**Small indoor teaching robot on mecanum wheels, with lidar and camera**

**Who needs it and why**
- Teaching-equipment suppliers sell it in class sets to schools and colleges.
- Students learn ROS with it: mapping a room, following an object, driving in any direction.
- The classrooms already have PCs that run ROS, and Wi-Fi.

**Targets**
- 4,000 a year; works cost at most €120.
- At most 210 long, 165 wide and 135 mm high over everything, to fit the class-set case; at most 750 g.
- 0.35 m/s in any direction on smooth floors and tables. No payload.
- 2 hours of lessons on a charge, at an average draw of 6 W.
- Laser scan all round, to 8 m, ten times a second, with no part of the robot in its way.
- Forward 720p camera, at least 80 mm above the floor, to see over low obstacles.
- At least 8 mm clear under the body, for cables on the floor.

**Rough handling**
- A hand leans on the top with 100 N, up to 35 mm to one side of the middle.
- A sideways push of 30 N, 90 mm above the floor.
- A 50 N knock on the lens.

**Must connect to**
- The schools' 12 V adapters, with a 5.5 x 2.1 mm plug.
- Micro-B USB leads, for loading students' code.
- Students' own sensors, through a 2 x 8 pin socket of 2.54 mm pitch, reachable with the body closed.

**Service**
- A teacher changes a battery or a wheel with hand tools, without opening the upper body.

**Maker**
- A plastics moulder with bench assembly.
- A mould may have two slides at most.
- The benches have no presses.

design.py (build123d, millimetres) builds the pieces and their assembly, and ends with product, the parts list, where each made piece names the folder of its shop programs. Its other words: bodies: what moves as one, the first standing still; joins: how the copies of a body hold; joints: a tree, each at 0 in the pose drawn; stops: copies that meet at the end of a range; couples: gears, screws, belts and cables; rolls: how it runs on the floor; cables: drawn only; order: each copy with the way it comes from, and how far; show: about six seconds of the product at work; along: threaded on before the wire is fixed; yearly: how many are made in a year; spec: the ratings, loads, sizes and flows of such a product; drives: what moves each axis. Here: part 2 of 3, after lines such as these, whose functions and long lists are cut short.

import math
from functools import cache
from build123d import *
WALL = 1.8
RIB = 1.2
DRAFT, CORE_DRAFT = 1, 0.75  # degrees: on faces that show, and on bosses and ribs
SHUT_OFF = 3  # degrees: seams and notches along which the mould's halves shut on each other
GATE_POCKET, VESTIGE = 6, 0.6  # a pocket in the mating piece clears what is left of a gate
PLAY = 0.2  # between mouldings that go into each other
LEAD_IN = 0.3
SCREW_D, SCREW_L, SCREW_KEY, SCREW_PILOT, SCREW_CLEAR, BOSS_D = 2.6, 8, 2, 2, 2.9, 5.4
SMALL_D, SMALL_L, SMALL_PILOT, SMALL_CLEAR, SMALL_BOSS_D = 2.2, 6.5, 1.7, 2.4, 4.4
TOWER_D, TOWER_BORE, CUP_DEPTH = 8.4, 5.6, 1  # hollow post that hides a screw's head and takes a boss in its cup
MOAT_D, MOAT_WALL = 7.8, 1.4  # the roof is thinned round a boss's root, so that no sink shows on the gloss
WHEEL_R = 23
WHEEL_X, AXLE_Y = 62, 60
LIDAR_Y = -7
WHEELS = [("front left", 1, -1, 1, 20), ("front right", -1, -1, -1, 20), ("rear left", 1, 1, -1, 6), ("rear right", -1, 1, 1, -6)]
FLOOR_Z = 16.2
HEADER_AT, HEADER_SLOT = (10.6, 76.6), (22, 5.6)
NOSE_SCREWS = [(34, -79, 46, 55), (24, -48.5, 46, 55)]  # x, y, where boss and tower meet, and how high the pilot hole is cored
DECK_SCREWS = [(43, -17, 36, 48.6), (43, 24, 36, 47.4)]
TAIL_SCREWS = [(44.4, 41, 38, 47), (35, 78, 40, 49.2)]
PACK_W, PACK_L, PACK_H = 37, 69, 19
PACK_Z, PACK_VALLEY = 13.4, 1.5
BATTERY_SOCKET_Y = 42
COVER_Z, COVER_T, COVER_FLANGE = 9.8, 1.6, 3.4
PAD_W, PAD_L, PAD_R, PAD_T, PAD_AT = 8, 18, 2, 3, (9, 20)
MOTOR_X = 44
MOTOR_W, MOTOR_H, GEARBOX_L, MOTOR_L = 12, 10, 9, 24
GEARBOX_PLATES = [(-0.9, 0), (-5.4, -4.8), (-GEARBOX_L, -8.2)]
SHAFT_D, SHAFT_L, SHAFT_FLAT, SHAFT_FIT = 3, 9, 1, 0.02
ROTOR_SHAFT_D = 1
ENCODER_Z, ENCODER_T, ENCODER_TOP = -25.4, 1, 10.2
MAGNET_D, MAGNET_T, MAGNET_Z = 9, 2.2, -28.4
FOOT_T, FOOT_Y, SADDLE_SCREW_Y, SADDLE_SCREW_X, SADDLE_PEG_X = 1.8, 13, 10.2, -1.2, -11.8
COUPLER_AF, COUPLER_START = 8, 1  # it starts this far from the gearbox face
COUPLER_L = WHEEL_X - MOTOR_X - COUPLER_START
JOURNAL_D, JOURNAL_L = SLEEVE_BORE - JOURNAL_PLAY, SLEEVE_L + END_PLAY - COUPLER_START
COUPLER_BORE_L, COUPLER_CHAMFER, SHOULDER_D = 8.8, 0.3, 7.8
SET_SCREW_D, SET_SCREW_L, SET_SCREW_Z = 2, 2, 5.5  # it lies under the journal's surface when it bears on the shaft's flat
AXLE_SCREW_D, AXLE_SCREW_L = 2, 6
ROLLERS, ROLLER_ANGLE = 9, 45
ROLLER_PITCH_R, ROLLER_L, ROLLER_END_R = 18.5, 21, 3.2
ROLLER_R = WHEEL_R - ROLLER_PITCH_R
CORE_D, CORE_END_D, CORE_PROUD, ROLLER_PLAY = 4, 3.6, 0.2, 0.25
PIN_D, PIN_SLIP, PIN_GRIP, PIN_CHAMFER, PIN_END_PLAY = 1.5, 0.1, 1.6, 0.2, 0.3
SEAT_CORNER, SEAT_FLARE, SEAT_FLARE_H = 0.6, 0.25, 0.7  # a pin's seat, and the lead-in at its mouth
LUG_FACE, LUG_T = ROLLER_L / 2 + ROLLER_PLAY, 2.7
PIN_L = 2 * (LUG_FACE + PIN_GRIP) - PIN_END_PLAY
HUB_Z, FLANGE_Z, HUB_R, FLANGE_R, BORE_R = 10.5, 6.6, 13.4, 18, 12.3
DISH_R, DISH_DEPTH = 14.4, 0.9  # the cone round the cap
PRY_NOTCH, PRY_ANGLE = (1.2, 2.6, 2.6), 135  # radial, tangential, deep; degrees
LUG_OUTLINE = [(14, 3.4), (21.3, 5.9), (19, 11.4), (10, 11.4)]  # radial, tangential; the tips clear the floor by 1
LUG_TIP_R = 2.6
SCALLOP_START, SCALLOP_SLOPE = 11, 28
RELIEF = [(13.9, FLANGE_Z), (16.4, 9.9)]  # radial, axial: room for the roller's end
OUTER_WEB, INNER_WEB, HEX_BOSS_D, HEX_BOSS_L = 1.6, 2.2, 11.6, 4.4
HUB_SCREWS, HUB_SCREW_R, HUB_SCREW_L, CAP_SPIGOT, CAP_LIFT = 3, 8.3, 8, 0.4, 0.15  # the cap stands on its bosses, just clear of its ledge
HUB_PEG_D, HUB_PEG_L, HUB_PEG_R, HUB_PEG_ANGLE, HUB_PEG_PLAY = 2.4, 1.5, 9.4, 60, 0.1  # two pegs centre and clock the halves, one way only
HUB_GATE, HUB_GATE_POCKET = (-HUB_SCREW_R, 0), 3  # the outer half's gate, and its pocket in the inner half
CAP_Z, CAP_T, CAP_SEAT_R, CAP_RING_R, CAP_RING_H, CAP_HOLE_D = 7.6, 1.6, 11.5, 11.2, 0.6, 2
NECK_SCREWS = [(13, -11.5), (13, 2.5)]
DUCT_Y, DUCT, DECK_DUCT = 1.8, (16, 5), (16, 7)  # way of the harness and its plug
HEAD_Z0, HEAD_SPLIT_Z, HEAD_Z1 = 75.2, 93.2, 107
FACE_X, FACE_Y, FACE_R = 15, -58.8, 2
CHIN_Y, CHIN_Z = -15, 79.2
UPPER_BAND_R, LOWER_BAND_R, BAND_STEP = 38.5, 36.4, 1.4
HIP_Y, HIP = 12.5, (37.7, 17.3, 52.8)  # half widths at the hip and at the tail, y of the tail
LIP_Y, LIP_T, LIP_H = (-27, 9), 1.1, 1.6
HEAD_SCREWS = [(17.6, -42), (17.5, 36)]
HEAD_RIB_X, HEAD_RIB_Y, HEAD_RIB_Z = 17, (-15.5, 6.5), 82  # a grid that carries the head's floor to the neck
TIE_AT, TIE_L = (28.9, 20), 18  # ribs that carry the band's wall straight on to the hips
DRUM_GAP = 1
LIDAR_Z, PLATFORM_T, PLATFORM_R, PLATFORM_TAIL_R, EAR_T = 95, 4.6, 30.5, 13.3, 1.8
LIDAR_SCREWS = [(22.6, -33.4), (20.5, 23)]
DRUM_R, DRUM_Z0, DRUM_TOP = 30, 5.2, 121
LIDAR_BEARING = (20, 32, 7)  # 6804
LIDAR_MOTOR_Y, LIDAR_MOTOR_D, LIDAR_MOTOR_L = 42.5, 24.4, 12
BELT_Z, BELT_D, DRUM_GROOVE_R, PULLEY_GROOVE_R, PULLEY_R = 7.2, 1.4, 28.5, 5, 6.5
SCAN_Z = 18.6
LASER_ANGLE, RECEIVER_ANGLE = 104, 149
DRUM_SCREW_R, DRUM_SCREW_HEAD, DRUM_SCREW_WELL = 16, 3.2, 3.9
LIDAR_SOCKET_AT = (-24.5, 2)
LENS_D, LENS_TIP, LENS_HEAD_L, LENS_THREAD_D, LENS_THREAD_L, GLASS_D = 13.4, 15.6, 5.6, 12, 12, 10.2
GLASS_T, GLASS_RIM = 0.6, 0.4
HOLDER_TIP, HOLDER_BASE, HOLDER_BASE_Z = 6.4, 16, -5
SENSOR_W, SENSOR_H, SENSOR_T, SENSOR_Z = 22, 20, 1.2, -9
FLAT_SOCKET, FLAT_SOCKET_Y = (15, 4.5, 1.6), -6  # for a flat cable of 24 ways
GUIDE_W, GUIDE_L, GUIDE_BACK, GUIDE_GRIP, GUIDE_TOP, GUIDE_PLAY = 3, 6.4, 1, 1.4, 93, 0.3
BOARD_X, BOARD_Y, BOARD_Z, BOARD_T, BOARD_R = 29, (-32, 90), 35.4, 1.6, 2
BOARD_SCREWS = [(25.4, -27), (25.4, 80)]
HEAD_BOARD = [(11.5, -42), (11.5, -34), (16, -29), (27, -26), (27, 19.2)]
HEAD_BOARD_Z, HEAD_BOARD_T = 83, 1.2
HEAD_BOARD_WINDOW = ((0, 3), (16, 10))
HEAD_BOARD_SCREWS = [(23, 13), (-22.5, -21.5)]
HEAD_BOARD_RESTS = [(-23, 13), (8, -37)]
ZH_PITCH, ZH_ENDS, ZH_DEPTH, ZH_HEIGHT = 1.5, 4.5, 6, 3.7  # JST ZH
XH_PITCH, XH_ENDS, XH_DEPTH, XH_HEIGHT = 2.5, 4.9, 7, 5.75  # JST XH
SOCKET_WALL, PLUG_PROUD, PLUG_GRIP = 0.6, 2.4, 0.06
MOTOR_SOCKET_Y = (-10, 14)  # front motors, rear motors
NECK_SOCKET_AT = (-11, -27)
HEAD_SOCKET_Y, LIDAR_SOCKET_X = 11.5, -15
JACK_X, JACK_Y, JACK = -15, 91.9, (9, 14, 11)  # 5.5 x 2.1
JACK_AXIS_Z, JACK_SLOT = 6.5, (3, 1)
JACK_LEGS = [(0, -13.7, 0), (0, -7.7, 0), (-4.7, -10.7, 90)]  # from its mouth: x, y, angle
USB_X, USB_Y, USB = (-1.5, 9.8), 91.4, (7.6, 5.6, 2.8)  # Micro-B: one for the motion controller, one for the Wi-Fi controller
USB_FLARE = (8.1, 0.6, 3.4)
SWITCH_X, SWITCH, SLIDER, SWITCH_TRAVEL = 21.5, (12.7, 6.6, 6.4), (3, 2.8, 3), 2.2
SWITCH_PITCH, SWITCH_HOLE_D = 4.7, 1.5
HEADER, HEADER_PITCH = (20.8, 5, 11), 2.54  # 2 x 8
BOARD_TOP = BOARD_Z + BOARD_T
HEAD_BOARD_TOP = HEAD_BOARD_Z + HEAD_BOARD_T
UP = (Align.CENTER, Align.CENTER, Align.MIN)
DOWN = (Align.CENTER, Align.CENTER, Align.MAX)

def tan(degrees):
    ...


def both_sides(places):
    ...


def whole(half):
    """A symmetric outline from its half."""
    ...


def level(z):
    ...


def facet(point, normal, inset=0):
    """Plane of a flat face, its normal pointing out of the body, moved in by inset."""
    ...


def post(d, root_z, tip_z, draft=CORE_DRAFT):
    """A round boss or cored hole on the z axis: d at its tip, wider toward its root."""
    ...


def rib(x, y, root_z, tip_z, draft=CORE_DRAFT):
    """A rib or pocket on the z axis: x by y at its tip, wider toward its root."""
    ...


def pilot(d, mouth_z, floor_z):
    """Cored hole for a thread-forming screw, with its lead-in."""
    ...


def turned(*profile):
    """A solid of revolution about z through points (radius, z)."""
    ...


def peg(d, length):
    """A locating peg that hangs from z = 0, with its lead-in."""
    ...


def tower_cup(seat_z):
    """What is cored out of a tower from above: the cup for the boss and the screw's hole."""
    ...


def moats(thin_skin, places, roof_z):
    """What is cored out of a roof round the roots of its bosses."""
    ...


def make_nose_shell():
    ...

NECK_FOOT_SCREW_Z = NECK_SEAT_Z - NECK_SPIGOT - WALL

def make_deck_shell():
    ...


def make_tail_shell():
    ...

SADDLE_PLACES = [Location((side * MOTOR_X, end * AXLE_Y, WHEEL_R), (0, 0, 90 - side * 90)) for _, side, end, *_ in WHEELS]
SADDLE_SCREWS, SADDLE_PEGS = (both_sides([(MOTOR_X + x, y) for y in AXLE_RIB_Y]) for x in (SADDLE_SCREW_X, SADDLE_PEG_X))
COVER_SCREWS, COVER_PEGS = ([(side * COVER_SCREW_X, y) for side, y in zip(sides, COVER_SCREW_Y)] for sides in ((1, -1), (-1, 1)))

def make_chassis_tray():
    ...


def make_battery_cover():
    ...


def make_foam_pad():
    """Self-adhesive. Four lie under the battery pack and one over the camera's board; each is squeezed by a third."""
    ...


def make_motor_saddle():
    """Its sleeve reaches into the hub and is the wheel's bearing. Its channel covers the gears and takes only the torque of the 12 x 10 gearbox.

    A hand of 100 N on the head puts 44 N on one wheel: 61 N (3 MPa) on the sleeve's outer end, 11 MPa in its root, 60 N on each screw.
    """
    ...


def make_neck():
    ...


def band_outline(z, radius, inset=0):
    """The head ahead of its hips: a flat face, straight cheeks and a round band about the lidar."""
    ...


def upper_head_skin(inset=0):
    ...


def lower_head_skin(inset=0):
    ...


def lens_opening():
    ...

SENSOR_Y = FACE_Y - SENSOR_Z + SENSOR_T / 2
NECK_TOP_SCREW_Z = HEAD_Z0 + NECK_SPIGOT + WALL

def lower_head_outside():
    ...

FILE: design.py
@cache
def make_lower_head_shell():
    floor = HEAD_Z0 + WALL
    (_, front_y), (_, rear_y) = HEAD_SCREWS
    with BuildPart() as room:
        add(lower_head_skin(WALL))
        with Locations((0, HIP_Y + 1)):  # room for the head board between the hips
            add(rib(2 * (TIE_AT[0] - WALL / 2), 2 * WALL, HEAD_SPLIT_Z, floor))
        with Locations(*both_sides([TIE_AT])):
            add(rib(WALL, TIE_L, HEAD_Z0, HEAD_SPLIT_Z), mode=Mode.SUBTRACT)
        with Locations(*[(0, y) for y in HEAD_RIB_Y]):
            add(rib(2 * UPPER_BAND_R, RIB, HEAD_Z0, HEAD_RIB_Z), mode=Mode.SUBTRACT)
        with Locations(*both_sides([(HEAD_RIB_X, (front_y + rear_y) / 2)])):
            add(rib(RIB, rear_y - front_y, HEAD_Z0, HEAD_RIB_Z), mode=Mode.SUBTRACT)
        with Locations(*both_sides(HEAD_SCREWS)):
            add(post(TOWER_D, HEAD_Z0, HEAD_SPLIT_Z), mode=Mode.SUBTRACT)
        with Locations(*both_sides(LIDAR_SCREWS)):
            add(post(BOSS_D, HEAD_Z0, HEAD_SPLIT_Z), mode=Mode.SUBTRACT)
        with Locations(*both_sides(NECK_SCREWS)):
            add(post(TOWER_D, HEAD_Z0, NECK_TOP_SCREW_Z, 10), mode=Mode.SUBTRACT)
        with Locations(*HEAD_BOARD_SCREWS):
            add(post(SMALL_BOSS_D, HEAD_Z0, HEAD_BOARD_Z), mode=Mode.SUBTRACT)
        with Locations(*HEAD_BOARD_RESTS):
            add(post(SMALL_D, HEAD_Z0, HEAD_BOARD_Z), mode=Mode.SUBTRACT)
        with Locations(*both_sides([(SENSOR_W / 2 - GUIDE_GRIP + GUIDE_W / 2, SENSOR_Y + GUIDE_BACK)])):  # guides of the camera's board
            add(rib(GUIDE_W, GUIDE_L, HEAD_Z0, GUIDE_TOP), mode=Mode.SUBTRACT)
    with BuildPart() as shell:
        add(lower_head_outside())
        add(room.part, mode=Mode.SUBTRACT)
        with BuildPart() as lip:
            extrude(band_outline(HEAD_SPLIT_Z, UPPER_BAND_R, WALL + PLAY), amount=LIP_H, taper=3 * DRAFT)
            extrude(band_outline(HEAD_SPLIT_Z, UPPER_BAND_R, WALL + PLAY + LIP_T), amount=LIP_H, mode=Mode.SUBTRACT)
            with Locations((0, sum(LIP_Y) / 2, HEAD_SPLIT_Z)):
                Box(4 * UPPER_BAND_R, LIP_Y[1] - LIP_Y[0], 4 * LIP_H, mode=Mode.INTERSECT)
        with Locations(*both_sides(HEAD_SCREWS)):
            add(tower_cup(HEAD_SPLIT_Z - CUP_DEPTH), mode=Mode.SUBTRACT)
        with Locations(*both_sides(LIDAR_SCREWS)):
            add(post(BOSS_D - PLAY, HEAD_SPLIT_Z, LIDAR_Z))
            add(pilot(SCREW_PILOT, LIDAR_Z, CHIN_Z + 0.5), mode=Mode.SUBTRACT)
        with Locations(*HEAD_BOARD_SCREWS):
            add(pilot(SMALL_PILOT, HEAD_BOARD_Z, floor), mode=Mode.SUBTRACT)
        with Locations(*[(x, y, HEAD_Z0) for x, y in both_sides(NECK_SCREWS)]):
            Cylinder(SCREW_CLEAR / 2, 2 * WALL, align=UP, mode=Mode.SUBTRACT)
        with Locations((0, DUCT_Y)):
            add(rib(*DUCT, floor + 1, HEAD_Z0, 3 * DRAFT), mode=Mode.SUBTRACT)
        with Locations((0, SENSOR_Y)):
            add(rib(SENSOR_W + GUIDE_PLAY, SENSOR_T + GUIDE_PLAY, GUIDE_TOP + 1, HEAD_SPLIT_Z - SENSOR_H / 2), mode=Mode.SUBTRACT)
        add(lens_opening(), mode=Mode.SUBTRACT)
    return shell.part


@cache
def make_upper_head_shell():
    with BuildPart() as shell:
        add(upper_head_skin())
        add(upper_head_skin(WALL), mode=Mode.SUBTRACT)
        add(moats(upper_head_skin(MOAT_WALL), HEAD_SCREWS, HEAD_Z1), mode=Mode.SUBTRACT)
        with Locations(*both_sides(HEAD_SCREWS)):
            add(post(BOSS_D, HEAD_Z1 - WALL / 2, HEAD_SPLIT_Z - CUP_DEPTH))
            add(pilot(SCREW_PILOT, HEAD_SPLIT_Z - CUP_DEPTH, HEAD_Z1 - WALL), mode=Mode.SUBTRACT)
        with Locations((0, LIDAR_Y)):
            add(post(2 * (DRUM_R + DRUM_GAP), HEAD_Z1 - WALL - 1, HEAD_Z1, DRAFT), mode=Mode.SUBTRACT)
        add(lens_opening(), mode=Mode.SUBTRACT)
    return shell.part


# ======== Wheel
def roller_plane(hand=1):
    """The first roller's middle plane in its wheel; the normal is the roller's axis."""
    return Plane((ROLLER_PITCH_R, 0, 0), x_dir=(1, 0, 0), z_dir=(0, hand * tan(ROLLER_ANGLE), 1))


def roller_places(hand=1):
    return [Rot(0, 0, k * 360 / ROLLERS) * roller_plane(hand).location for k in range(ROLLERS)]


@cache
def flange_outside():
    """A hub's flange: a ring with a lug for each roller, and a scallop behind each lug."""
    with BuildPart() as lug:
        with BuildSketch(level(FLANGE_Z)) as outline:
            Polygon(*LUG_OUTLINE, align=None)
            fillet([v for v in outline.vertices() if v.X > ROLLER_PITCH_R], LUG_TIP_R)
        extrude(amount=HUB_Z - FLANGE_Z, taper=SHUT_OFF)
    with BuildPart() as scallop:
        with Locations((SCALLOP_START, 10, FLANGE_Z)):
            Box(14, 8, 6, align=(Align.MIN, Align.CENTER, Align.MIN))
        split(bisect_by=roller_plane().offset(LUG_FACE + LUG_T))
        split(bisect_by=facet((SCALLOP_START, 0, HUB_Z), (tan(SCALLOP_SLOPE), 0, 1)))
    with BuildPart() as flange:
        add(post(2 * FLANGE_R, FLANGE_Z, HUB_Z, SHUT_OFF))
        with PolarLocations(0, ROLLERS):
            add(lug.part)
        with PolarLocations(0, ROLLERS):
            add(scallop.part, mode=Mode.SUBTRACT)
    return flange.part


@cache
def hub_body():
    """Drum and flange of a hub half, with the lugs' faces square to the rollers and a pin's seat in each."""
    with BuildPart() as relief:
        with BuildSketch(Plane.XZ):
            Polygon(RELIEF[0], (WHEEL_R + 2, FLANGE_Z), (WHEEL_R + 2, HUB_Z + 1), (RELIEF[1][0], HUB_Z + 1), RELIEF[1], align=None)
        extrude(amount=-LUG_FACE)
        split(bisect_by=roller_plane().offset(LUG_FACE), keep=Keep.BOTTOM)
    with BuildPart() as hub:
        add(flange_outside())
        with PolarLocations(0, ROLLERS):
            add([relief.part, pin_seat()], mode=Mode.SUBTRACT)
        add(post(2 * HUB_R, FLANGE_Z, 0, DRAFT))
    return hub.part


def pin_seat():
    """Opens toward the other half, so that it is moulded along the axle.

    A pin's end lies between the seat's roof and its upright end wall; with both halves shut, the pin can leave in no direction.
    """
    slant, width = math.radians(ROLLER_ANGLE), PIN_D + PIN_SLIP
    end = (PIN_L / 2 - PIN_CHAMFER) * math.sin(slant) + width / 2 * math.cos(slant) + PIN_SLIP / 2
    with BuildPart() as seat:
        for z, flare in ((FLANGE_Z, SEAT_FLARE), (FLANGE_Z + SEAT_FLARE_H, 0), (HUB_Z, 0)):
            with BuildSketch(level(z)):
                with Locations((ROLLER_PITCH_R, end + flare)):
                    RectangleRounded(width + 2 * flare, LUG_FACE / 2, SEAT_CORNER + flare, align=(Align.CENTER, Align.MAX))
        loft(ruled=True)
        split(bisect_by=roller_plane().offset(LUG_FACE + PIN_GRIP), keep=Keep.BOTTOM)
        split(bisect_by=facet((0, 0, 0), (0, -math.cos(slant), math.sin(slant)), -width / 2), keep=Keep.BOTTOM)
    return seat.part


HUB_PEGS = [Rot(0, 0, way * HUB_PEG_ANGLE) * Pos(HUB_PEG_R, 0) for way in (1, -1)]


@cache
def outer_hub_bore():
    seat_z = CAP_Z - CAP_T - CAP_LIFT
    with BuildPart() as bore:
        add(turned((0, OUTER_WEB), (CAP_SEAT_R - 0.1, OUTER_WEB), (CAP_SEAT_R, seat_z), (BORE_R - 0.1, seat_z), (BORE_R, HUB_Z - DISH_DEPTH), (DISH_R, HUB_Z), (0, HUB_Z)))
        with PolarLocations(BORE_R, 2, start_angle=PRY_ANGLE):  # for a blade, to lift the cap once its screws are out
            add(rib(2 * PRY_NOTCH[0], PRY_NOTCH[1], HUB_Z, HUB_Z - PRY_NOTCH[2], 3 * DRAFT))
        Cylinder(AXLE_SCREW_D / 2 + 0.1, OUTER_WEB, align=UP)
        with PolarLocations(HUB_SCREW_R, HUB_SCREWS):
            Cylinder(SMALL_CLEAR / 2, OUTER_WEB, align=UP)
            add(post(SMALL_BOSS_D + PLAY, OUTER_WEB, OUTER_WEB - CAP_SPIGOT, 20))
    return bore.part


@cache
def inner_hub_bore():
    with BuildPart() as bore:
        add(turned((0, INNER_WEB), (BORE_R - 0.2, INNER_WEB), (BORE_R, HUB_Z - LEAD_IN), (BORE_R + LEAD_IN, HUB_Z), (0, HUB_Z)))
        add(post(HEX_BOSS_D, INNER_WEB, HEX_BOSS_L, DRAFT), mode=Mode.SUBTRACT)
        with BuildSketch():  # socket for the coupler's hexagon
            RegularPolygon((COUPLER_AF + PLAY) / 2, 6, major_radius=False)
        extrude(amount=HEX_BOSS_L, taper=-CORE_DRAFT)
        with Locations((0, 0, HEX_BOSS_L)):
            Cone(COUPLER_AF / 2, COUPLER_AF / 2 + 0.8, 0.8, align=DOWN)
        with PolarLocations(HUB_SCREW_R, HUB_SCREWS):
            Cylinder(SMALL_CLEAR / 2, INNER_WEB, align=UP)
    return bore.part


@cache
def outer_hub():
    with BuildPart() as hub:
        add(hub_body())
        add(outer_hub_bore(), mode=Mode.SUBTRACT)
        with Locations(*HUB_PEGS):
            add(pilot(HUB_PEG_D + HUB_PEG_PLAY / 2, 0, OUTER_WEB), mode=Mode.SUBTRACT)
    return hub.part


@cache
def inner_hub():
    with BuildPart() as hub:
        add(hub_body())
        add(inner_hub_bore(), mode=Mode.SUBTRACT)
        with Locations(*HUB_PEGS):
            add(peg(HUB_PEG_D, HUB_PEG_L))
        with Locations(HUB_GATE):
            add(post(HUB_GATE_POCKET, 0, VESTIGE, 20), mode=Mode.SUBTRACT)
    return hub.part


def make_outer_hub_right_hand():
    return outer_hub()


@cache
def make_outer_hub_left_hand():
    return mirror(outer_hub(), Plane.XZ)


def make_inner_hub_right_hand():
    return inner_hub()


@cache
def make_inner_hub_left_hand():
    return mirror(inner_hub(), Plane.XZ)


@cache
def make_hub_cap():
    """Closes the hub and takes the three screws that clamp both halves against its bosses; a 1.5 key reaches the axle screw through the hole."""
    seat_z, r = CAP_Z - CAP_T, BORE_R - PLAY
    with BuildPart() as cap:
        add(turned((CAP_HOLE_D / 2, seat_z), (r, seat_z), (r - 0.1, CAP_Z + CAP_RING_H), (CAP_RING_R + 0.1, CAP_Z + CAP_RING_H), (CAP_RING_R, CAP_Z), (CAP_HOLE_D / 2, CAP_Z)))
        with PolarLocations(HUB_SCREW_R, HUB_SCREWS):
            add(post(SMALL_BOSS_D, seat_z, OUTER_WEB - CAP_SPIGOT))
            add(pilot(SMALL_PILOT, OUTER_WEB - CAP_SPIGOT, seat_z + CAP_SPIGOT), mode=Mode.SUBTRACT)
    return cap.part


@cache
def make_roller_core():
    """A hard sleeve that runs on the pin; its belly keeps the tread from sliding off."""
    end, bore = ROLLER_L / 2, (PIN_D + PLAY) / 2
    with BuildPart() as core:
        with BuildSketch(Plane.XZ):
            Polygon((bore, PIN_CHAMFER - end), (bore + PIN_CHAMFER, -end), (CORE_END_D / 2, -end), (CORE_D / 2, 0),
                    (CORE_END_D / 2, end), (bore + PIN_CHAMFER, end), (bore, end - PIN_CHAMFER), align=None)
        revolve(axis=Axis.Z)
    return core.part


@cache
def make_roller_tread():
    """Its barrel follows the wheel's circle."""
    end = ROLLER_L / 2 - CORE_PROUD
    inside = CORE_D / 2 - (CORE_D - CORE_END_D) * end / ROLLER_L
    with BuildPart() as tread:
        with BuildSketch(Plane.XZ) as section:
            with BuildLine():
                Polyline((ROLLER_END_R, end), (inside, end), (CORE_D / 2, 0), (inside, -end), (ROLLER_END_R, -end))
                ThreePointArc((ROLLER_END_R, -end), (ROLLER_R, 0), (ROLLER_END_R, end))
            make_face()
            fillet(section.vertices().group_by(Axis.X)[-1], 0.5)
        revolve(axis=Axis.Z)
    return tread.part


def pin_profile():
    r, c = PIN_D / 2, PIN_CHAMFER
    return [(0, 0), (r - c, 0), (r, c), (r, PIN_L - c), (r - c, PIN_L), (0, PIN_L)]


@cache
def make_roller_pin():
    """A plain pin, cut from spring-hard 304 wire and shut in between the seats of the two hub halves."""
    with BuildPart() as pin:
        add(turned(*pin_profile()))
    return pin.part


@cache
def make_coupler():
    """Its journal runs in the saddle's sleeve, and its shoulder on the sleeve's end sets the wheel's place.

    Bore 3 for the N20's shaft, M2 set screw on its flat, M2 thread for the axle screw.
    """
    corner = COUPLER_AF / 2 / math.cos(math.radians(30))
    neck, bore, thread, c = JOURNAL_D / 2, SHAFT_D / 2, AXLE_SCREW_D / 2, COUPLER_CHAMFER
    end = COUPLER_AF / 2 - c
    with BuildPart() as coupler:
        with BuildSketch():
            RegularPolygon(COUPLER_AF / 2, 6, major_radius=False)
        extrude(amount=COUPLER_L)
        add(turned((bore + c, 0), (neck - c, 0), (neck, c), (neck, JOURNAL_L), (SHOULDER_D / 2, JOURNAL_L), (corner + c, JOURNAL_L + corner + c - SHOULDER_D / 2),
                   (corner + c, COUPLER_L - (corner + c - end)), (end, COUPLER_L), (thread, COUPLER_L),
                   (thread, COUPLER_BORE_L + (bore - thread) * tan(31)), (bore, COUPLER_BORE_L), (bore, c)), mode=Mode.INTERSECT)
        with BuildSketch(Plane.XZ):
            with Locations((0, SET_SCREW_Z)):
                Circle(SET_SCREW_D / 2)
        extrude(amount=-COUPLER_AF, mode=Mode.SUBTRACT)
    return coupler.part


# ======== Boards
@cache
def make_main_board():
    with BuildPart() as board:
        with BuildSketch():
            with Locations((0, sum(BOARD_Y) / 2)):
                RectangleRounded(2 * BOARD_X, BOARD_Y[1] - BOARD_Y[0], BOARD_R)
            with Locations(*both_sides(BOARD_SCREWS)):
                Circle(SCREW_CLEAR / 2, mode=Mode.SUBTRACT)
            with Locations(*[Location((JACK_X + x, JACK_Y + y), angle) for x, y, angle in JACK_LEGS]):
                SlotOverall(*JACK_SLOT, mode=Mode.SUBTRACT)
            with Locations((SWITCH_X, BOARD_Y[1] - SWITCH[1] / 2)):
                with GridLocations(SWITCH_PITCH, 0, 3, 1):
                    Circle(SWITCH_HOLE_D / 2, mode=Mode.SUBTRACT)
        extrude(amount=BOARD_T)
    return board.part


@cache
def make_head_board():
    window_at, window = HEAD_BOARD_WINDOW
    with BuildPart() as board:
        with BuildSketch() as outline:
            Polygon(*whole(HEAD_BOARD), align=None)
            fillet(outline.vertices(), BOARD_R)
            with Locations(window_at):
                RectangleRounded(*window, BOARD_R, mode=Mode.SUBTRACT)
            with Locations(*HEAD_BOARD_SCREWS):
                Circle(SMALL_CLEAR / 2, mode=Mode.SUBTRACT)
        extrude(amount=HEAD_BOARD_T)
    return board.part


# ======== Bought: gearmotor
@cache
def make_gearbox():
    with BuildPart() as gearbox:
        for z0, z1 in GEARBOX_PLATES:
            with BuildSketch(level(z0)):
                RectangleRounded(MOTOR_W, MOTOR_H, 0.5)
            extrude(amount=z1 - z0)
        with Locations((4.6, 3.6), (-4.6, -3.6)):  # pillars
            Cylinder(1, GEARBOX_L, align=DOWN)
        with Locations((-4, 2.6), (4, -2.6)):  # layshafts, each with two wheels and two pinions
            Cylinder(0.5, GEARBOX_L, align=DOWN)
            with Locations((0, 0, -3.6), (0, 0, -6.9)):
                Cylinder(1.9, 0.9)
            with Locations((0, 0, -2.2), (0, 0, -6)):
                Cylinder(1.1, 1.1)
        Cylinder(2, 0.7, align=UP)  # bush
        with Locations((0, 0, GEARBOX_PLATES[1][0])):
            Cylinder(SHAFT_D / 2 + SHAFT_FIT, GEARBOX_L, align=UP, mode=Mode.SUBTRACT)
            Cylinder(1.3, GEARBOX_L, align=DOWN, mode=Mode.SUBTRACT)
    return gearbox.part


@cache
def make_motor_can():
    with BuildPart() as can:
        with BuildSketch(level(-MOTOR_L)):
            Circle(MOTOR_W / 2)
            Rectangle(MOTOR_W + 1, MOTOR_H, mode=Mode.INTERSECT)
        extrude(amount=MOTOR_L - GEARBOX_L)
        with Locations((0, 0, -MOTOR_L + 2)):
            Cylinder(4.2, MOTOR_L - GEARBOX_L - 3, align=UP, mode=Mode.SUBTRACT)
        with Locations((4, 2, ENCODER_Z), (-4, 2, ENCODER_Z)):  # terminals
            Box(0.5, 1.5, -MOTOR_L - ENCODER_Z, align=UP)
        Cylinder(ROTOR_SHAFT_D / 2 + SHAFT_FIT, 3 * MOTOR_L, mode=Mode.SUBTRACT)
    return can.part


def encoder_socket_place():
    return Location(Plane((0, ENCODER_TOP - ZH_HEIGHT - 0.6, ENCODER_Z + ZH_DEPTH), x_dir=(1, 0, 0), z_dir=(0, 1, 0)))


@cache
def make_motor_encoder():
    with BuildPart() as encoder:
        with BuildSketch(level(ENCODER_Z)):
            with Locations((0, ENCODER_TOP)):
                RectangleRounded(MOTOR_W + 1, ENCODER_TOP + MOTOR_H / 2 - LEAD_IN, 1.5, align=(Align.CENTER, Align.MAX))
            Circle(1.5, mode=Mode.SUBTRACT)
        extrude(amount=-ENCODER_T)
        with Locations((0, 0, ENCODER_Z - ENCODER_T)):
            with PolarLocations(3.9, 2, start_angle=45, angular_range=180):  # Hall sensors, in quadrature
                Box(1.6, 2.9, 1.1, align=DOWN)
        add(encoder_socket_place() * make_motor_socket())
    return encoder.part


@cache
def make_motor_rotor():
    """Armature, pinion and the encoder's magnet on one shaft."""
    r, back, front = ROTOR_SHAFT_D / 2, -MOTOR_L + 2.1, -GEARBOX_L - 1.1
    with BuildPart() as rotor:
        add(turned((0, MAGNET_Z - MAGNET_T), (MAGNET_D / 2, MAGNET_Z - MAGNET_T), (MAGNET_D / 2, MAGNET_Z), (r, MAGNET_Z), (r, back), (1.3, back), (1.3, back + 2.5),
                   (3.9, back + 2.5), (3.9, front - 1), (1.3, front - 1), (1.3, front), (r, front), (r, -8), (1.1, -8), (1.1, -5.8), (0, -5.8)))
    return rotor.part


@cache
def make_output_shaft():
    r = (SHAFT_D - SHAFT_FIT) / 2
    with BuildPart() as shaft:
        add(turned((0, -5.3), (r, -5.3), (r, -2.4), (3.5, -2.4), (3.5, -1), (r, -1), (r, SHAFT_L - PLAY), (r - PLAY, SHAFT_L), (0, SHAFT_L)))
        with Locations((0, SHAFT_FLAT, 1.5)):
            Box(SHAFT_D, SHAFT_D, SHAFT_L, align=(Align.CENTER, Align.MIN, Align.MIN), mode=Mode.SUBTRACT)
    return shaft.part


# ======== Bought: lidar
LIDAR_EARS = [(x, y - LIDAR_Y) for x, y in both_sides(LIDAR_SCREWS)]
BEARING_Z = PLATFORM_T - LIDAR_BEARING[2] + 1


def lidar_socket_place():
    return Location((*LIDAR_SOCKET_AT, 0)) * Rot(0, 180, 0)


@cache
def make_lidar_base():
    _, seat_d, _ = LIDAR_BEARING
    with BuildPart() as base:
        with BuildSketch():
            Circle(PLATFORM_R)
            with Locations((0, LIDAR_MOTOR_Y / 2)):
                SlotCenterToCenter(LIDAR_MOTOR_Y, 2 * PLATFORM_TAIL_R, rotation=90)
        extrude(amount=PLATFORM_T)
        with BuildSketch():
            for x, y in LIDAR_EARS:
                with Locations((0.85 * x, 0.85 * y)):
                    SlotCenterToCenter(0.3 * math.hypot(x, y), BOSS_D, rotation=math.degrees(math.atan2(y, x)))
            with Locations(*LIDAR_EARS):
                Circle(SCREW_CLEAR / 2, mode=Mode.SUBTRACT)
        extrude(amount=EAR_T)
        Cylinder(seat_d / 2 + 2, 2 - BEARING_Z, align=DOWN)  # houses the bearing and the fixed coil
        with Locations((0, 0, BEARING_Z)):
            Cylinder(seat_d / 2, PLATFORM_T - BEARING_Z, align=UP, mode=Mode.SUBTRACT)
            Cylinder(seat_d / 2 - 2, 1, align=DOWN, mode=Mode.SUBTRACT)
        with Locations((0, LIDAR_MOTOR_Y)):
            Cylinder(LIDAR_MOTOR_D / 2, PLATFORM_T - EAR_T, align=UP, mode=Mode.SUBTRACT)
            Cylinder(3, PLATFORM_T, align=UP, mode=Mode.SUBTRACT)
        add(lidar_socket_place() * make_signal_socket())
    return base.part


@cache
def make_lidar_motor():
    top = PLATFORM_T - EAR_T
    with BuildPart() as motor:
        with Locations((0, 0, top)):
            Cylinder(LIDAR_MOTOR_D / 2, LIDAR_MOTOR_L, align=DOWN)
            Cylinder(3, EAR_T, align=UP)
        fillet(motor.edges().group_by(Axis.Z)[0], 1)
        with Locations((0, 0, PLATFORM_T)):
            Cylinder(1 + SHAFT_FIT, LIDAR_MOTOR_L, align=DOWN, mode=Mode.SUBTRACT)
    return motor.part


@cache
def make_lidar_pulley():
    z0, z1 = BELT_Z - BELT_D / 2, BELT_Z + BELT_D / 2
    with BuildPart() as pulley:
        add(turned((0, PLATFORM_T - LIDAR_MOTOR_L + 0.1), (1, PLATFORM_T - LIDAR_MOTOR_L + 0.1), (1, DRUM_Z0), (PULLEY_R, DRUM_Z0), (PULLEY_R, z0 - LEAD_IN), (PULLEY_GROOVE_R, z0),
                   (PULLEY_GROOVE_R, z1), (PULLEY_R, z1 + LEAD_IN), (PULLEY_R, z1 + 1), (0, z1 + 1)))
    return pulley.part


@cache
def make_lidar_belt():
    lean = math.asin((DRUM_GROOVE_R - PULLEY_GROOVE_R) / LIDAR_MOTOR_Y)
    with BuildPart() as belt:
        with BuildSketch(level(BELT_Z - BELT_D / 2 + 0.1)):
            for grow, mode in ((BELT_D - PLAY, Mode.ADD), (0, Mode.SUBTRACT)):
                big, small = DRUM_GROOVE_R + grow, PULLEY_GROOVE_R + grow
                a, b = (big * math.cos(lean), big * math.sin(lean)), (small * math.cos(lean), LIDAR_MOTOR_Y + small * math.sin(lean))
                with BuildLine():
                    Line(a, b)
                    ThreePointArc(b, (0, LIDAR_MOTOR_Y + small), (-b[0], b[1]))
                    Line((-b[0], b[1]), (-a[0], a[1]))
                    ThreePointArc((-a[0], a[1]), (0, -big), a)
                make_face(mode=mode)
        extrude(amount=BELT_D - PLAY)
    return belt.part


@cache
def make_lidar_bearing():
    bore, outer, width = LIDAR_BEARING
    with BuildPart() as bearing:
        Cylinder(outer / 2, width, align=UP)
        Cylinder(bore / 2 + SHAFT_FIT, width, align=UP, mode=Mode.SUBTRACT)
        with BuildSketch(level(0), level(width - 0.4)):  # the shields lie back between the rings
            Circle(outer / 2 - 1.6)
            Circle(bore / 2 + 1.6, mode=Mode.SUBTRACT)
        extrude(amount=0.4, mode=Mode.SUBTRACT)
    return bearing.part


def window_plane(angle, radius):
    return Plane(Vector(radius, 0, SCAN_Z).rotate(Axis.Z, angle), x_dir=Vector(0, 1, 0).rotate(Axis.Z, angle), z_dir=Vector(1, 0, 0).rotate(Axis.Z, angle))


DRUM_FLOOR_Z = BELT_Z + 2

@cache
def make_lidar_drum():
    bore, outer, width = LIDAR_BEARING
    top, z0, z1, seat = DRUM_TOP - LIDAR_Z, BELT_Z - BELT_D / 2, BELT_Z + BELT_D / 2, BEARING_Z + width
    with BuildPart() as drum:
        add(turned((bore / 2 - 3, BEARING_Z), (bore / 2, BEARING_Z), (bore / 2, seat), (bore / 2 + 1.5, seat), (bore / 2 + 1.5, seat + 0.5), (outer / 2 + 1, seat + 0.5),
                   (outer / 2 + 1, DRUM_Z0), (DRUM_R, DRUM_Z0), (DRUM_R, z0 - LEAD_IN), (DRUM_GROOVE_R, z0), (DRUM_GROOVE_R, z1), (DRUM_R, z1 + LEAD_IN), (DRUM_R, top), (0, top),
                   (0, top - 1.4), (DRUM_R - 1.4, top - 1.4), (DRUM_R - 1.4, DRUM_FLOOR_Z), (bore / 2 - 3, DRUM_FLOOR_Z)))
        fillet(drum.edges().filter_by(GeomType.CIRCLE).group_by(Axis.Z)[-1], 0.4)
        with BuildSketch(window_plane(LASER_ANGLE, DRUM_R - 4)):
            Ellipse(4.8, 3.6)
        with BuildSketch(window_plane(RECEIVER_ANGLE, DRUM_R - 4)):
            RectangleRounded(15, 7.6, 3)
        extrude(amount=5, mode=Mode.SUBTRACT)
        with BuildSketch(level(top)):
            with PolarLocations(DRUM_SCREW_R, 3, start_angle=RECEIVER_ANGLE):
                Circle(DRUM_SCREW_WELL / 2)
                Circle(DRUM_SCREW_HEAD / 2, mode=Mode.SUBTRACT)
                Rectangle(2, 0.5)
                Rectangle(0.5, 2)
        extrude(amount=-0.7, mode=Mode.SUBTRACT)
    return drum.part


@cache
def make_lidar_optics():
    """The laser, the receiving lens and their board, which turn with the drum."""
    with BuildPart() as optics:
        with Locations((0, 0, DRUM_FLOOR_Z)):
            Cylinder(DRUM_R - 4, 1.2, align=UP)
            Cylinder(3, 1.2, align=UP, mode=Mode.SUBTRACT)
        for angle, d in ((LASER_ANGLE, 6.5), (RECEIVER_ANGLE, 9)):
            with BuildSketch(window_plane(angle, DRUM_R - 3.5)):
                Circle(d / 2)
            extrude(amount=-6)
            with BuildSketch(window_plane(angle, DRUM_R - 9)):
                with Locations((0, DRUM_FLOOR_Z + 1 - SCAN_Z)):
                    Rectangle(d + 1, SCAN_Z - DRUM_FLOOR_Z + d / 2, align=(Align.CENTER, Align.MIN))
            extrude(amount=-9)
    return optics.part


# ======== Bought: camera and battery
@cache
def make_camera_board():
    with BuildPart() as board:
        with Locations((0, 0, SENSOR_Z)):
            Box(SENSOR_W, SENSOR_H, SENSOR_T, align=DOWN)
            Box(6.5, 6.5, 1, align=UP)  # image sensor
        with Locations((0, FLAT_SOCKET_Y, SENSOR_Z - SENSOR_T)):
            Box(*FLAT_SOCKET, align=DOWN)
    return board.part


@cache
def make_lens_holder():
    with BuildPart() as holder:
        with BuildSketch(level(SENSOR_Z)):
            RectangleRounded(HOLDER_BASE, HOLDER_BASE, 1)
        extrude(amount=HOLDER_BASE_Z - SENSOR_Z)
        with Locations((0, 0, SENSOR_Z)):
            Cylinder(LENS_D / 2, HOLDER_TIP - SENSOR_Z, align=UP)
            Cylinder(LENS_THREAD_D / 2, HOLDER_TIP - SENSOR_Z, align=UP, mode=Mode.SUBTRACT)
    return holder.part


LENS_SHOULDER = LENS_TIP - LENS_HEAD_L
GLASS_Z = LENS_TIP - 1.6


@cache
def make_lens_barrel():
    r, back = LENS_D / 2, LENS_SHOULDER - LENS_THREAD_L
    with BuildPart() as barrel:
        add(turned((3, back), (LENS_THREAD_D / 2, back), (LENS_THREAD_D / 2, LENS_SHOULDER), (r - LEAD_IN, LENS_SHOULDER), (r, LENS_SHOULDER + LEAD_IN), (r, LENS_TIP - LEAD_IN), (r - LEAD_IN, LENS_TIP),
                   (GLASS_D / 2 + LEAD_IN, LENS_TIP), (GLASS_D / 2 - GLASS_RIM, GLASS_Z + GLASS_T), (GLASS_D / 2, GLASS_Z + GLASS_T), (GLASS_D / 2, GLASS_Z),
                   (3.2, GLASS_Z), (3, GLASS_Z - 1), (1.4, GLASS_Z - 1), (1, GLASS_Z - 2.5), (3, GLASS_Z - 5)))
    return barrel.part


@cache
def make_lens_glass():
    with BuildPart() as glass:
        with BuildSketch(Plane.XZ):
            with BuildLine():
                Polyline((0, LENS_TIP - 0.1), (0, GLASS_Z), (GLASS_D / 2, GLASS_Z), (GLASS_D / 2, GLASS_Z + GLASS_T), (GLASS_D / 2 - GLASS_RIM, GLASS_Z + GLASS_T))
                TangentArc((0, LENS_TIP - 0.1), (GLASS_D / 2 - GLASS_RIM, GLASS_Z + GLASS_T), tangent=(1, 0))
            make_face()
        revolve(axis=Axis.Z)
    return glass.part


@cache
def make_battery_pack():
    with BuildPart() as pack:
        with BuildSketch(Plane.XZ):
            with Locations((0, PACK_H / 2)):
                with GridLocations(PACK_W - PACK_H, 0, 2, 1):
                    Circle(PACK_H / 2)
                Rectangle(PACK_W - PACK_H, PACK_H - 2 * PACK_VALLEY)
        extrude(amount=PACK_L / 2, both=True)
    return pack.part


# ======== Bought: connectors. A socket stands on z = 0 with its mouth at y = 0, facing -y.
ZH6 = (5 * ZH_PITCH + ZH_ENDS, ZH_DEPTH, ZH_HEIGHT)
ZH4 = (3 * ZH_PITCH + ZH_ENDS, ZH_DEPTH, ZH_HEIGHT)
ZH8 = (7 * ZH_PITCH + ZH_ENDS, ZH_DEPTH, ZH_HEIGHT)
XH3 = (2 * XH_PITCH + XH_ENDS, XH_DEPTH, XH_HEIGHT)
FROM_MOUTH = (Align.CENTER, Align.MIN, Align.MIN)


def plug_nose(width, depth, height):
    """The part of a plug inside its socket, with the key that lets it in one way up."""
    with BuildPart() as nose:
        with Locations((0, 0, SOCKET_WALL)):
            Box(width - 4 * SOCKET_WALL, depth - 2, height - 2 * SOCKET_WALL, align=FROM_MOUTH)
            Box(1, depth / 2, height - SOCKET_WALL, align=FROM_MOUTH)
    return nose.part


def socket(size):
    with BuildPart() as housing:
        Box(*size, align=FROM_MOUTH)
        add(plug_nose(*size), mode=Mode.SUBTRACT)
    return housing.part


def plug(size):
    width, depth, height = size
    with BuildPart() as housing:
        add(plug_nose(width + PLUG_GRIP, depth, height))
        with Locations((0, -PLUG_PROUD, SOCKET_WALL / 2)):
            Box(width - 2 * SOCKET_WALL, PLUG_PROUD, height - SOCKET_WALL, align=FROM_MOUTH)
    return housing.part


def make_motor_socket():
    return socket(ZH6)


def make_motor_plug():
    return plug(ZH6)


def make_signal_socket():
    return socket(ZH4)


def make_signal_plug():
    return plug(ZH4)


def make_neck_socket():
    return socket(ZH8)


def make_head_socket():
    return socket(ZH8)


def make_neck_plug():
    return plug(ZH8)


def make_battery_socket():
    return socket(XH3)


def make_battery_plug():
    return plug(XH3)


def make_charging_jack():
    with BuildPart() as jack:
        Box(*JACK, align=FROM_MOUTH)
        with BuildSketch(Plane.XZ):
            with Locations((0, JACK_AXIS_Z)):
                Circle(3.15)
                Circle(1, mode=Mode.SUBTRACT)
        extrude(amount=-10, mode=Mode.SUBTRACT)
    return jack.part


def make_usb_socket():
    width, depth, height = USB
    with BuildPart() as usb:
        Box(*USB, align=FROM_MOUTH)
        chamfer(usb.edges().filter_by(Axis.Y).group_by(Axis.Z)[0], 0.8)
        with Locations((0, 0, (height - USB_FLARE[2]) / 2)):  # the flared mouth, beyond the board's edge
            Box(*USB_FLARE, align=FROM_MOUTH)
        with BuildSketch(Plane.XZ):
            with Locations((0, height / 2)):
                Trapezoid(6.9, 1.85, 70, rotation=180)
            with Locations((0, height / 2 + 0.3)):
                Rectangle(5, 0.6, mode=Mode.SUBTRACT)
        extrude(amount=1.5 - depth, mode=Mode.SUBTRACT)
    return usb.part


def slider_shape(travel=0):
    width, proud, height = SLIDER
    with BuildPart() as slider:
        with Locations((0, -proud, (SWITCH[2] - height) / 2)):
            Box(width + travel, proud + 1, height, align=FROM_MOUTH)
        with Locations((0, 0.6, (SWITCH[2] - height) / 2 - 0.6)):
            Box(2 * width + travel, 3, height + 1.2, align=FROM_MOUTH)
    return slider.part


def make_power_switch():
    with BuildPart() as case:
        Box(*SWITCH, align=FROM_MOUTH)
        add(slider_shape(SWITCH_TRAVEL), mode=Mode.SUBTRACT)
    return case.part


def make_switch_slider():
    return slider_shape()


def make_expansion_header():
    with BuildPart() as header:
        Box(*HEADER, align=UP)
        with BuildSketch(level(HEADER[2])):
            with GridLocations(HEADER_PITCH, HEADER_PITCH, 8, 2):
                Rectangle(1, 1)
        extrude(amount=-6, mode=Mode.SUBTRACT)
    return header.part


# ======== Bought: screws
def tapping_screw(d, length, key=0):
    """A pan head with a cross, or with a socket for a hexagon key."""
    head, high = 0.95 * d, 0.83 * d
    with BuildPart() as screw:
        add(turned((0, -length), (0.1 * d, -length), (d / 2, 0.8 * d - length), (d / 2, 0), (head, 0), (head, 0.58 * high), (0.64 * d, high), (0, high)))
        with BuildSketch(level(high)):
            if key:
                RegularPolygon(key / 2, 6, major_radius=False)
            else:
                Rectangle(d, 0.22 * d)
                Rectangle(0.22 * d, d)
        extrude(amount=-0.6 * high, mode=Mode.SUBTRACT)
    return screw.part


def make_screw():
    """The short arm of its key reaches the head's screws, which have 24 of room over the deck."""
    return tapping_screw(SCREW_D, SCREW_L, SCREW_KEY)


def make_small_screw():
    return tapping_screw(SMALL_D, SMALL_L)


def make_hub_screw():
    return tapping_screw(SMALL_D, HUB_SCREW_L)


def make_axle_screw():
    with BuildPart() as screw:
        Cylinder(AXLE_SCREW_D / 2, AXLE_SCREW_L, align=DOWN)
        Cylinder(1.9, AXLE_SCREW_D, align=UP)
        with BuildSketch(level(AXLE_SCREW_D)):
            RegularPolygon(0.75, 6, major_radius=False)
        extrude(amount=-1, mode=Mode.SUBTRACT)
    return screw.part


def make_set_screw():
    r = SET_SCREW_D / 2
    with BuildPart() as screw:
        add(turned((0, -SET_SCREW_L), (r - LEAD_IN, -SET_SCREW_L), (r, LEAD_IN - SET_SCREW_L), (r, 0), (0, 0)))
        with BuildSketch():
            RegularPolygon(0.45, 6, major_radius=False)
        extrude(amount=-0.8, mode=Mode.SUBTRACT)
    return screw.part


# ======== Places
FLIP = Rot(180, 0, 0)
HOME = Location((0, 0, 0))
MOTOR_PLACES = [Location(Plane((side * MOTOR_X, end * AXLE_Y, WHEEL_R), x_dir=(0, side, 0), z_dir=(side, 0, 0))) for _, side, end, *_ in WHEELS]
WHEEL_PLACES = [Location(Plane((side * WHEEL_X, end * AXLE_Y, WHEEL_R), x_dir=(0, 0, 1), z_dir=(side, 0, 0))) * Rot(0, 0, turn) for _, side, end, _, turn in WHEELS]
HANDS = [hand for _, _, _, hand, _ in WHEELS]
ROLLER_PLACES = [wheel * place for wheel, hand in zip(WHEEL_PLACES, HANDS) for place in roller_places(hand)]
LIDAR_PLACE = Location((0, LIDAR_Y, LIDAR_Z))
CAMERA_PLACE = Location(Plane((0, FACE_Y, HEAD_SPLIT_Z), x_dir=(1, 0, 0), z_dir=(0, -1, 0)))
MOTOR_SOCKETS = [Location((side * BOARD_X, MOTOR_SOCKET_Y[end > 0], BOARD_TOP), (0, 0, side * 90)) for _, side, end, *_ in WHEELS]
BATTERY_SOCKET = Location((0, BATTERY_SOCKET_Y, BOARD_Z - XH_DEPTH), (90, 0, 0)) * Pos(0, 0, -XH_HEIGHT / 2)
PAD_PLACES = [Location((side * PAD_AT[0], end * PAD_AT[1], COVER_Z + COVER_T)) for side in (1, -1) for end in (1, -1)] + [Location((0, SENSOR_Y, HEAD_Z1 - WALL - PAD_T), (0, 0, 90))]
NECK_SOCKET = Location((*NECK_SOCKET_AT, BOARD_TOP + ZH_DEPTH), (-90, 0, 0)) * Pos(0, 0, -ZH_HEIGHT / 2)
HEAD_SOCKET, SIGNAL_SOCKET = (Location((x, HEAD_SOCKET_Y, HEAD_BOARD_TOP)) for x in (0, LIDAR_SOCKET_X))
MOTOR_PLUGS = [motor * encoder_socket_place() for motor in MOTOR_PLACES] + MOTOR_SOCKETS
SIGNAL_PLUGS = [SIGNAL_SOCKET, LIDAR_PLACE * lidar_socket_place()]
SWITCH_PLACE = Location((SWITCH_X, BOARD_Y[1], BOARD_TOP), (0, 0, 180))

SCREW_SETS = {
    **{shell: [Location((side * x, y, seat_z - WALL)) * FLIP for x, y, seat_z, _ in screws for side in (1, -1)]
       for shell, screws in (("nose", NOSE_SCREWS), ("deck", DECK_SCREWS), ("tail", TAIL_SCREWS))},
    "main board": [Location((x, y, BOARD_TOP)) for x, y in both_sides(BOARD_SCREWS)],
    "neck foot": [Location((x, y, NECK_FOOT_SCREW_Z)) * FLIP for x, y in both_sides(NECK_SCREWS)],
    "neck top": [Location((x, y, NECK_TOP_SCREW_Z)) for x, y in both_sides(NECK_SCREWS)],
    "lidar": [Location((x, y, LIDAR_Z + EAR_T)) for x, y in both_sides(LIDAR_SCREWS)],
    "head": [Location((x, y, HEAD_SPLIT_Z - CUP_DEPTH - WALL)) * FLIP for x, y in both_sides(HEAD_SCREWS)],
}
HUB_SCREW_PLACES = [wheel * FLIP * Rot(0, 0, k * 360 / HUB_SCREWS) * Pos(HUB_SCREW_R, 0, INNER_WEB) for wheel in WHEEL_PLACES for k in range(HUB_SCREWS)]
SMALL_SCREW_SETS = {
    "saddles": [Location((x, y, WHEEL_R + FOOT_T)) for x, y in SADDLE_SCREWS],
    "head board": [Location((x, y, HEAD_BOARD_TOP)) for x, y in HEAD_BOARD_SCREWS],
    "cover": [Location((x, y, FLOOR_Z - COVER_T)) * FLIP for x, y in COVER_SCREWS],
}

if __name__ == "__main__":
    screw, small_screw, hub_screw = make_screw(), make_small_screw(), make_hub_screw()
    motor_socket, motor_plug, neck_plug, signal_plug, usb_socket = make_motor_socket(), make_motor_plug(), make_neck_plug(), make_signal_plug(), make_usb_socket()
    assembly = Compound(children=[
        HOME * make_chassis_tray(),  # Chassis tray-1
        HOME * make_nose_shell(),  # Nose shell-1
        HOME * make_deck_shell(),  # Deck shell-1
        HOME * make_tail_shell(),  # Tail shell-1
        HOME * make_battery_cover(),  # Battery cover-1
        *[place * make_foam_pad() for place in PAD_PLACES],  # Foam pad
        Location((0, 0, PACK_Z)) * make_battery_pack(),  # Battery pack-1
        *[place * make_gearbox() for place in MOTOR_PLACES],  # Gearbox
        *[place * make_motor_can() for place in MOTOR_PLACES],  # Motor can
        *[place * make_motor_encoder() for place in MOTOR_PLACES],  # Motor encoder
        *[place * make_motor_rotor() for place in MOTOR_PLACES],  # Motor rotor
        *[wheel * Pos(0, 0, MOTOR_X - WHEEL_X) * make_output_shaft() for wheel in WHEEL_PLACES],  # Output shaft
        *[place * make_motor_saddle() for place in SADDLE_PLACES],  # Motor saddle
        *[wheel * Pos(0, 0, -COUPLER_L) * make_coupler() for wheel in WHEEL_PLACES],  # Coupler
        *[wheel * Location((0, SHAFT_FLAT + SET_SCREW_L, SET_SCREW_Z - COUPLER_L), (-90, 0, 0)) * make_set_screw() for wheel in WHEEL_PLACES],  # Set screw
        *[wheel * make_outer_hub_right_hand() for wheel, hand in zip(WHEEL_PLACES, HANDS) if hand > 0],  # Outer hub right hand
        *[wheel * make_outer_hub_left_hand() for wheel, hand in zip(WHEEL_PLACES, HANDS) if hand < 0],  # Outer hub left hand
        *[wheel * FLIP * make_inner_hub_right_hand() for wheel, hand in zip(WHEEL_PLACES, HANDS) if hand > 0],  # Inner hub right hand
        *[wheel * FLIP * make_inner_hub_left_hand() for wheel, hand in zip(WHEEL_PLACES, HANDS) if hand < 0],  # Inner hub left hand
        *[wheel * make_hub_cap() for wheel in WHEEL_PLACES],  # Hub cap
        *[wheel * Pos(0, 0, OUTER_WEB) * make_axle_screw() for wheel in WHEEL_PLACES],  # Axle screw
        *[place * make_roller_core() for place in ROLLER_PLACES],  # Roller core
        *[place * make_roller_tread() for place in ROLLER_PLACES],  # Roller tread
        *[place * Pos(0, 0, -PIN_L / 2) * make_roller_pin() for place in ROLLER_PLACES],  # Roller pin
        Location((0, 0, BOARD_Z)) * make_main_board(),  # Main board-1
        *[place * motor_socket for place in MOTOR_SOCKETS],  # Motor socket
        *[place * motor_plug for place in MOTOR_PLUGS],  # Motor plug
        BATTERY_SOCKET * make_battery_socket(),  # Battery socket-1
        BATTERY_SOCKET * make_battery_plug(),  # Battery plug-1
        NECK_SOCKET * make_neck_socket(),  # Neck socket-1
        HEAD_SOCKET * make_head_socket(),  # Head socket-1
        *[place * neck_plug for place in (NECK_SOCKET, HEAD_SOCKET)],  # Neck plug
        SIGNAL_SOCKET * make_signal_socket(),  # Signal socket-1
        *[place * signal_plug for place in SIGNAL_PLUGS],  # Signal plug
        Location((JACK_X, JACK_Y, BOARD_TOP), (0, 0, 180)) * make_charging_jack(),  # Charging jack-1
        *[Location((x, USB_Y, BOARD_TOP), (0, 0, 180)) * usb_socket for x in USB_X],  # USB socket
        SWITCH_PLACE * make_power_switch(),  # Power switch-1
        SWITCH_PLACE * Pos(SWITCH_TRAVEL / 2, 0, 0) * make_switch_slider(),  # Switch slider-1
        Location((*HEADER_AT, BOARD_TOP)) * make_expansion_header(),  # Expansion header-1
        HOME * make_neck(),  # Neck-1
        HOME * make_lower_head_shell(),  # Lower head shell-1
        HOME * make_upper_head_shell(),  # Upper head shell-1
        Location((0, 0, HEAD_BOARD_Z)) * make_head_board(),  # Head board-1
        CAMERA_PLACE * make_camera_board(),  # Camera board-1
        CAMERA_PLACE * make_lens_holder(),  # Lens holder-1
        CAMERA_PLACE * make_lens_barrel(),  # Lens barrel-1
        CAMERA_PLACE * make_lens_glass(),  # Lens glass-1
        LIDAR_PLACE * make_lidar_base(),  # Lidar base-1
        LIDAR_PLACE * Pos(0, LIDAR_MOTOR_Y) * make_lidar_motor(),  # Lidar motor-1
        LIDAR_PLACE * Pos(0, LIDAR_MOTOR_Y) * make_lidar_pulley(),  # Lidar pulley-1
        LIDAR_PLACE * make_lidar_belt(),  # Lidar belt-1
        LIDAR_PLACE * Pos(0, 0, BEARING_Z) * make_lidar_bearing(),  # Lidar bearing-1
        LIDAR_PLACE * make_lidar_drum(),  # Lidar drum-1
        LIDAR_PLACE * make_lidar_optics(),  # Lidar optics-1
        *[place * screw for places in SCREW_SETS.values() for place in places],  # Screw
        *[place * small_screw for places in SMALL_SCREW_SETS.values() for place in places],  # Small screw
        *[place * hub_screw for place in HUB_SCREW_PLACES],  # Hub screw
    ])


# ======== Product
def copies(piece, count, first=1):
    return [f"{piece}-{first + k}" for k in range(count)]


def named_sets(piece, sets):
    names, first = {}, 1
    for key, places in sets.items():
        names[key], first = copies(piece, len(places), first), first + len(places)
    return names


def xyz(vector):
    return [round(v, 4) for v in vector]


def point(place, *local):
    return xyz((place * Pos(*local)).position)


def way(place, *local):
    return xyz((place * Pos(*local)).position - place.position)


def put(names, direction=(0, 0, 1), travel=30):
    return {"put": [names] if isinstance(names, str) else list(names), "from": list(direction), "travel": travel}


def made(piece, material, finish):
    return {piece: {"folder": piece.lower().replace(" ", "_"), "material": material, "finish": finish}}


def bought(piece, name, material, finish, grams, **more):
    return {piece: {"bought": name, "material": material, "finish": finish, "grams": grams, **more}}


def lens_thread(male, start, end):
    return [{"male": male, "d": LENS_THREAD_D, "pitch": 0.5, "from": [0, 0, start], "to": [0, 0, end]}]


BLACK, WHITE = "#1e1e1e plastic", "white plastic"
GEARMOTOR = "N20 gear motor 6 V 1 W, 75:1 spur gearbox, 293 rpm, Hall encoder"
LIDAR = "lidar 5 V 1.5 W with its motor, 360 degrees, 8 m, 10 Hz"
CAMERA = "camera module 720p 3.3 V 0.2 W with M12 holder"
LENS = "M12 x 0.5 lens 3.6 mm"
SWITCH_NAME = "slide switch 3 A 30 V, right angle"
PIECES = {
    **made("Chassis tray", "ABS", BLACK), **made("Nose shell", "ABS", BLACK), **made("Deck shell", "ABS", BLACK), **made("Tail shell", "ABS", BLACK),
    **made("Battery cover", "ABS", BLACK), **made("Foam pad", "foam", "dark grey foam"), **made("Motor saddle", "acetal (POM)", "black plastic"),
    **made("Neck", "ABS", BLACK), **made("Lower head shell", "ABS", BLACK), **made("Upper head shell", "ABS", BLACK),
    **made("Outer hub right hand", "ABS", BLACK), **made("Outer hub left hand", "ABS", BLACK),
    **made("Inner hub right hand", "ABS", BLACK), **made("Inner hub left hand", "ABS", BLACK), **made("Hub cap", "ABS", BLACK),
    **made("Roller core", "PA6", "black plastic"), **made("Roller tread", "TPE", BLACK), **made("Roller pin", "stainless steel 304", "stainless steel"),
    **made("Coupler", "brass C360", "brass"), **made("Main board", "FR4", "green plastic"), **made("Head board", "FR4", "green plastic"),
    **bought("Gearbox", GEARMOTOR, "brass", "brass", 3.1), **bought("Motor can", GEARMOTOR, "steel", "zinc steel", 6.8),
    **bought("Motor encoder", GEARMOTOR, "FR4", "green plastic", 2), **bought("Motor rotor", GEARMOTOR, "steel", "dark grey plastic", 4.5),
    **bought("Output shaft", GEARMOTOR, "steel", "steel", 1),
    **bought("Lidar base", LIDAR, "ABS", "black plastic", 26), **bought("Lidar motor", LIDAR, "steel", "zinc steel", 21), **bought("Lidar pulley", LIDAR, "acetal (POM)", WHITE, 1),
    **bought("Lidar belt", LIDAR, "rubber", "black rubber", 0.5), **bought("Lidar bearing", LIDAR, "steel", "steel", 17),
    **bought("Lidar drum", LIDAR, "ABS", "#2c2c2c plastic", 20), **bought("Lidar optics", LIDAR, "PC", "black plastic", 14),
    **bought("Camera board", CAMERA, "FR4", "green plastic", 2),
    **bought("Lens holder", CAMERA, "PC", BLACK, 2, threads=lens_thread(False, HOLDER_TIP, HOLDER_BASE_Z)),
    **bought("Lens barrel", LENS, "aluminium", BLACK, 4, threads=lens_thread(True, LENS_SHOULDER, LENS_SHOULDER - LENS_THREAD_L)),
    **bought("Lens glass", LENS, "glass", "clear", 0.5),
    **bought("Battery pack", "lithium-ion battery pack 2S 7.4 V 2600 mAh with protection board and thermistor", "steel", "blue plastic", 98),
    **bought("Motor socket", "JST ZH socket, 6 ways, side entry", "PA6", WHITE, 0.3), **bought("Motor plug", "JST ZH plug, 6 ways", "PA6", WHITE, 0.2),
    **bought("Signal socket", "JST ZH socket, 4 ways, side entry", "PA6", WHITE, 0.2), **bought("Signal plug", "JST ZH plug, 4 ways", "PA6", WHITE, 0.2),
    **bought("Neck socket", "JST ZH socket, 8 ways, top entry", "PA6", WHITE, 0.4), **bought("Head socket", "JST ZH socket, 8 ways, side entry", "PA6", WHITE, 0.4),
    **bought("Neck plug", "JST ZH plug, 8 ways", "PA6", WHITE, 0.3),
    **bought("Battery socket", "JST XH socket, 3 ways, top entry", "PA6", WHITE, 0.5), **bought("Battery plug", "JST XH plug, 3 ways", "PA6", WHITE, 0.4),
    **bought("Charging jack", "barrel jack 5.5 x 2.1 for boards, 16 V 2 A", "PBT-GF30", "black plastic", 1.8),
    **bought("USB socket", "USB Micro-B socket", "stainless steel", "stainless steel", 0.3),
    **bought("Power switch", SWITCH_NAME, "steel", "zinc steel", 1.5), **bought("Switch slider", SWITCH_NAME, "acetal (POM)", "black plastic", 0.2),
    **bought("Expansion header", "pin socket 2 x 8, 2.54 pitch", "PBT-GF30", "black plastic", 1.6),
    "Screw": {"bought": f"TAPPING {SCREW_D}x{SCREW_L}"}, "Small screw": {"bought": f"TAPPING {SMALL_D}x{SMALL_L}"}, "Hub screw": {"bought": f"TAPPING {SMALL_D}x{HUB_SCREW_L}"},
    "Axle screw": {"bought": f"ISO4762 M{AXLE_SCREW_D}x{AXLE_SCREW_L}"}, "Set screw": {"bought": f"ISO4026 M{SET_SCREW_D}x{SET_SCREW_L}"},
}
SCREWS, SMALL_SCREWS = named_sets("Screw", SCREW_SETS), named_sets("Small screw", SMALL_SCREW_SETS)
*BATTERY_PADS, CAMERA_PAD = copies("Foam pad", len(PAD_PLACES))
ABOVE, BELOW = (0, 0, 1), (0, 0, -1)

bodies, joints, joins, couples, drives, tyres = {"frame": ["Chassis tray-1"]}, [], [], [], [], []
drive_steps, wheel_steps = [], []
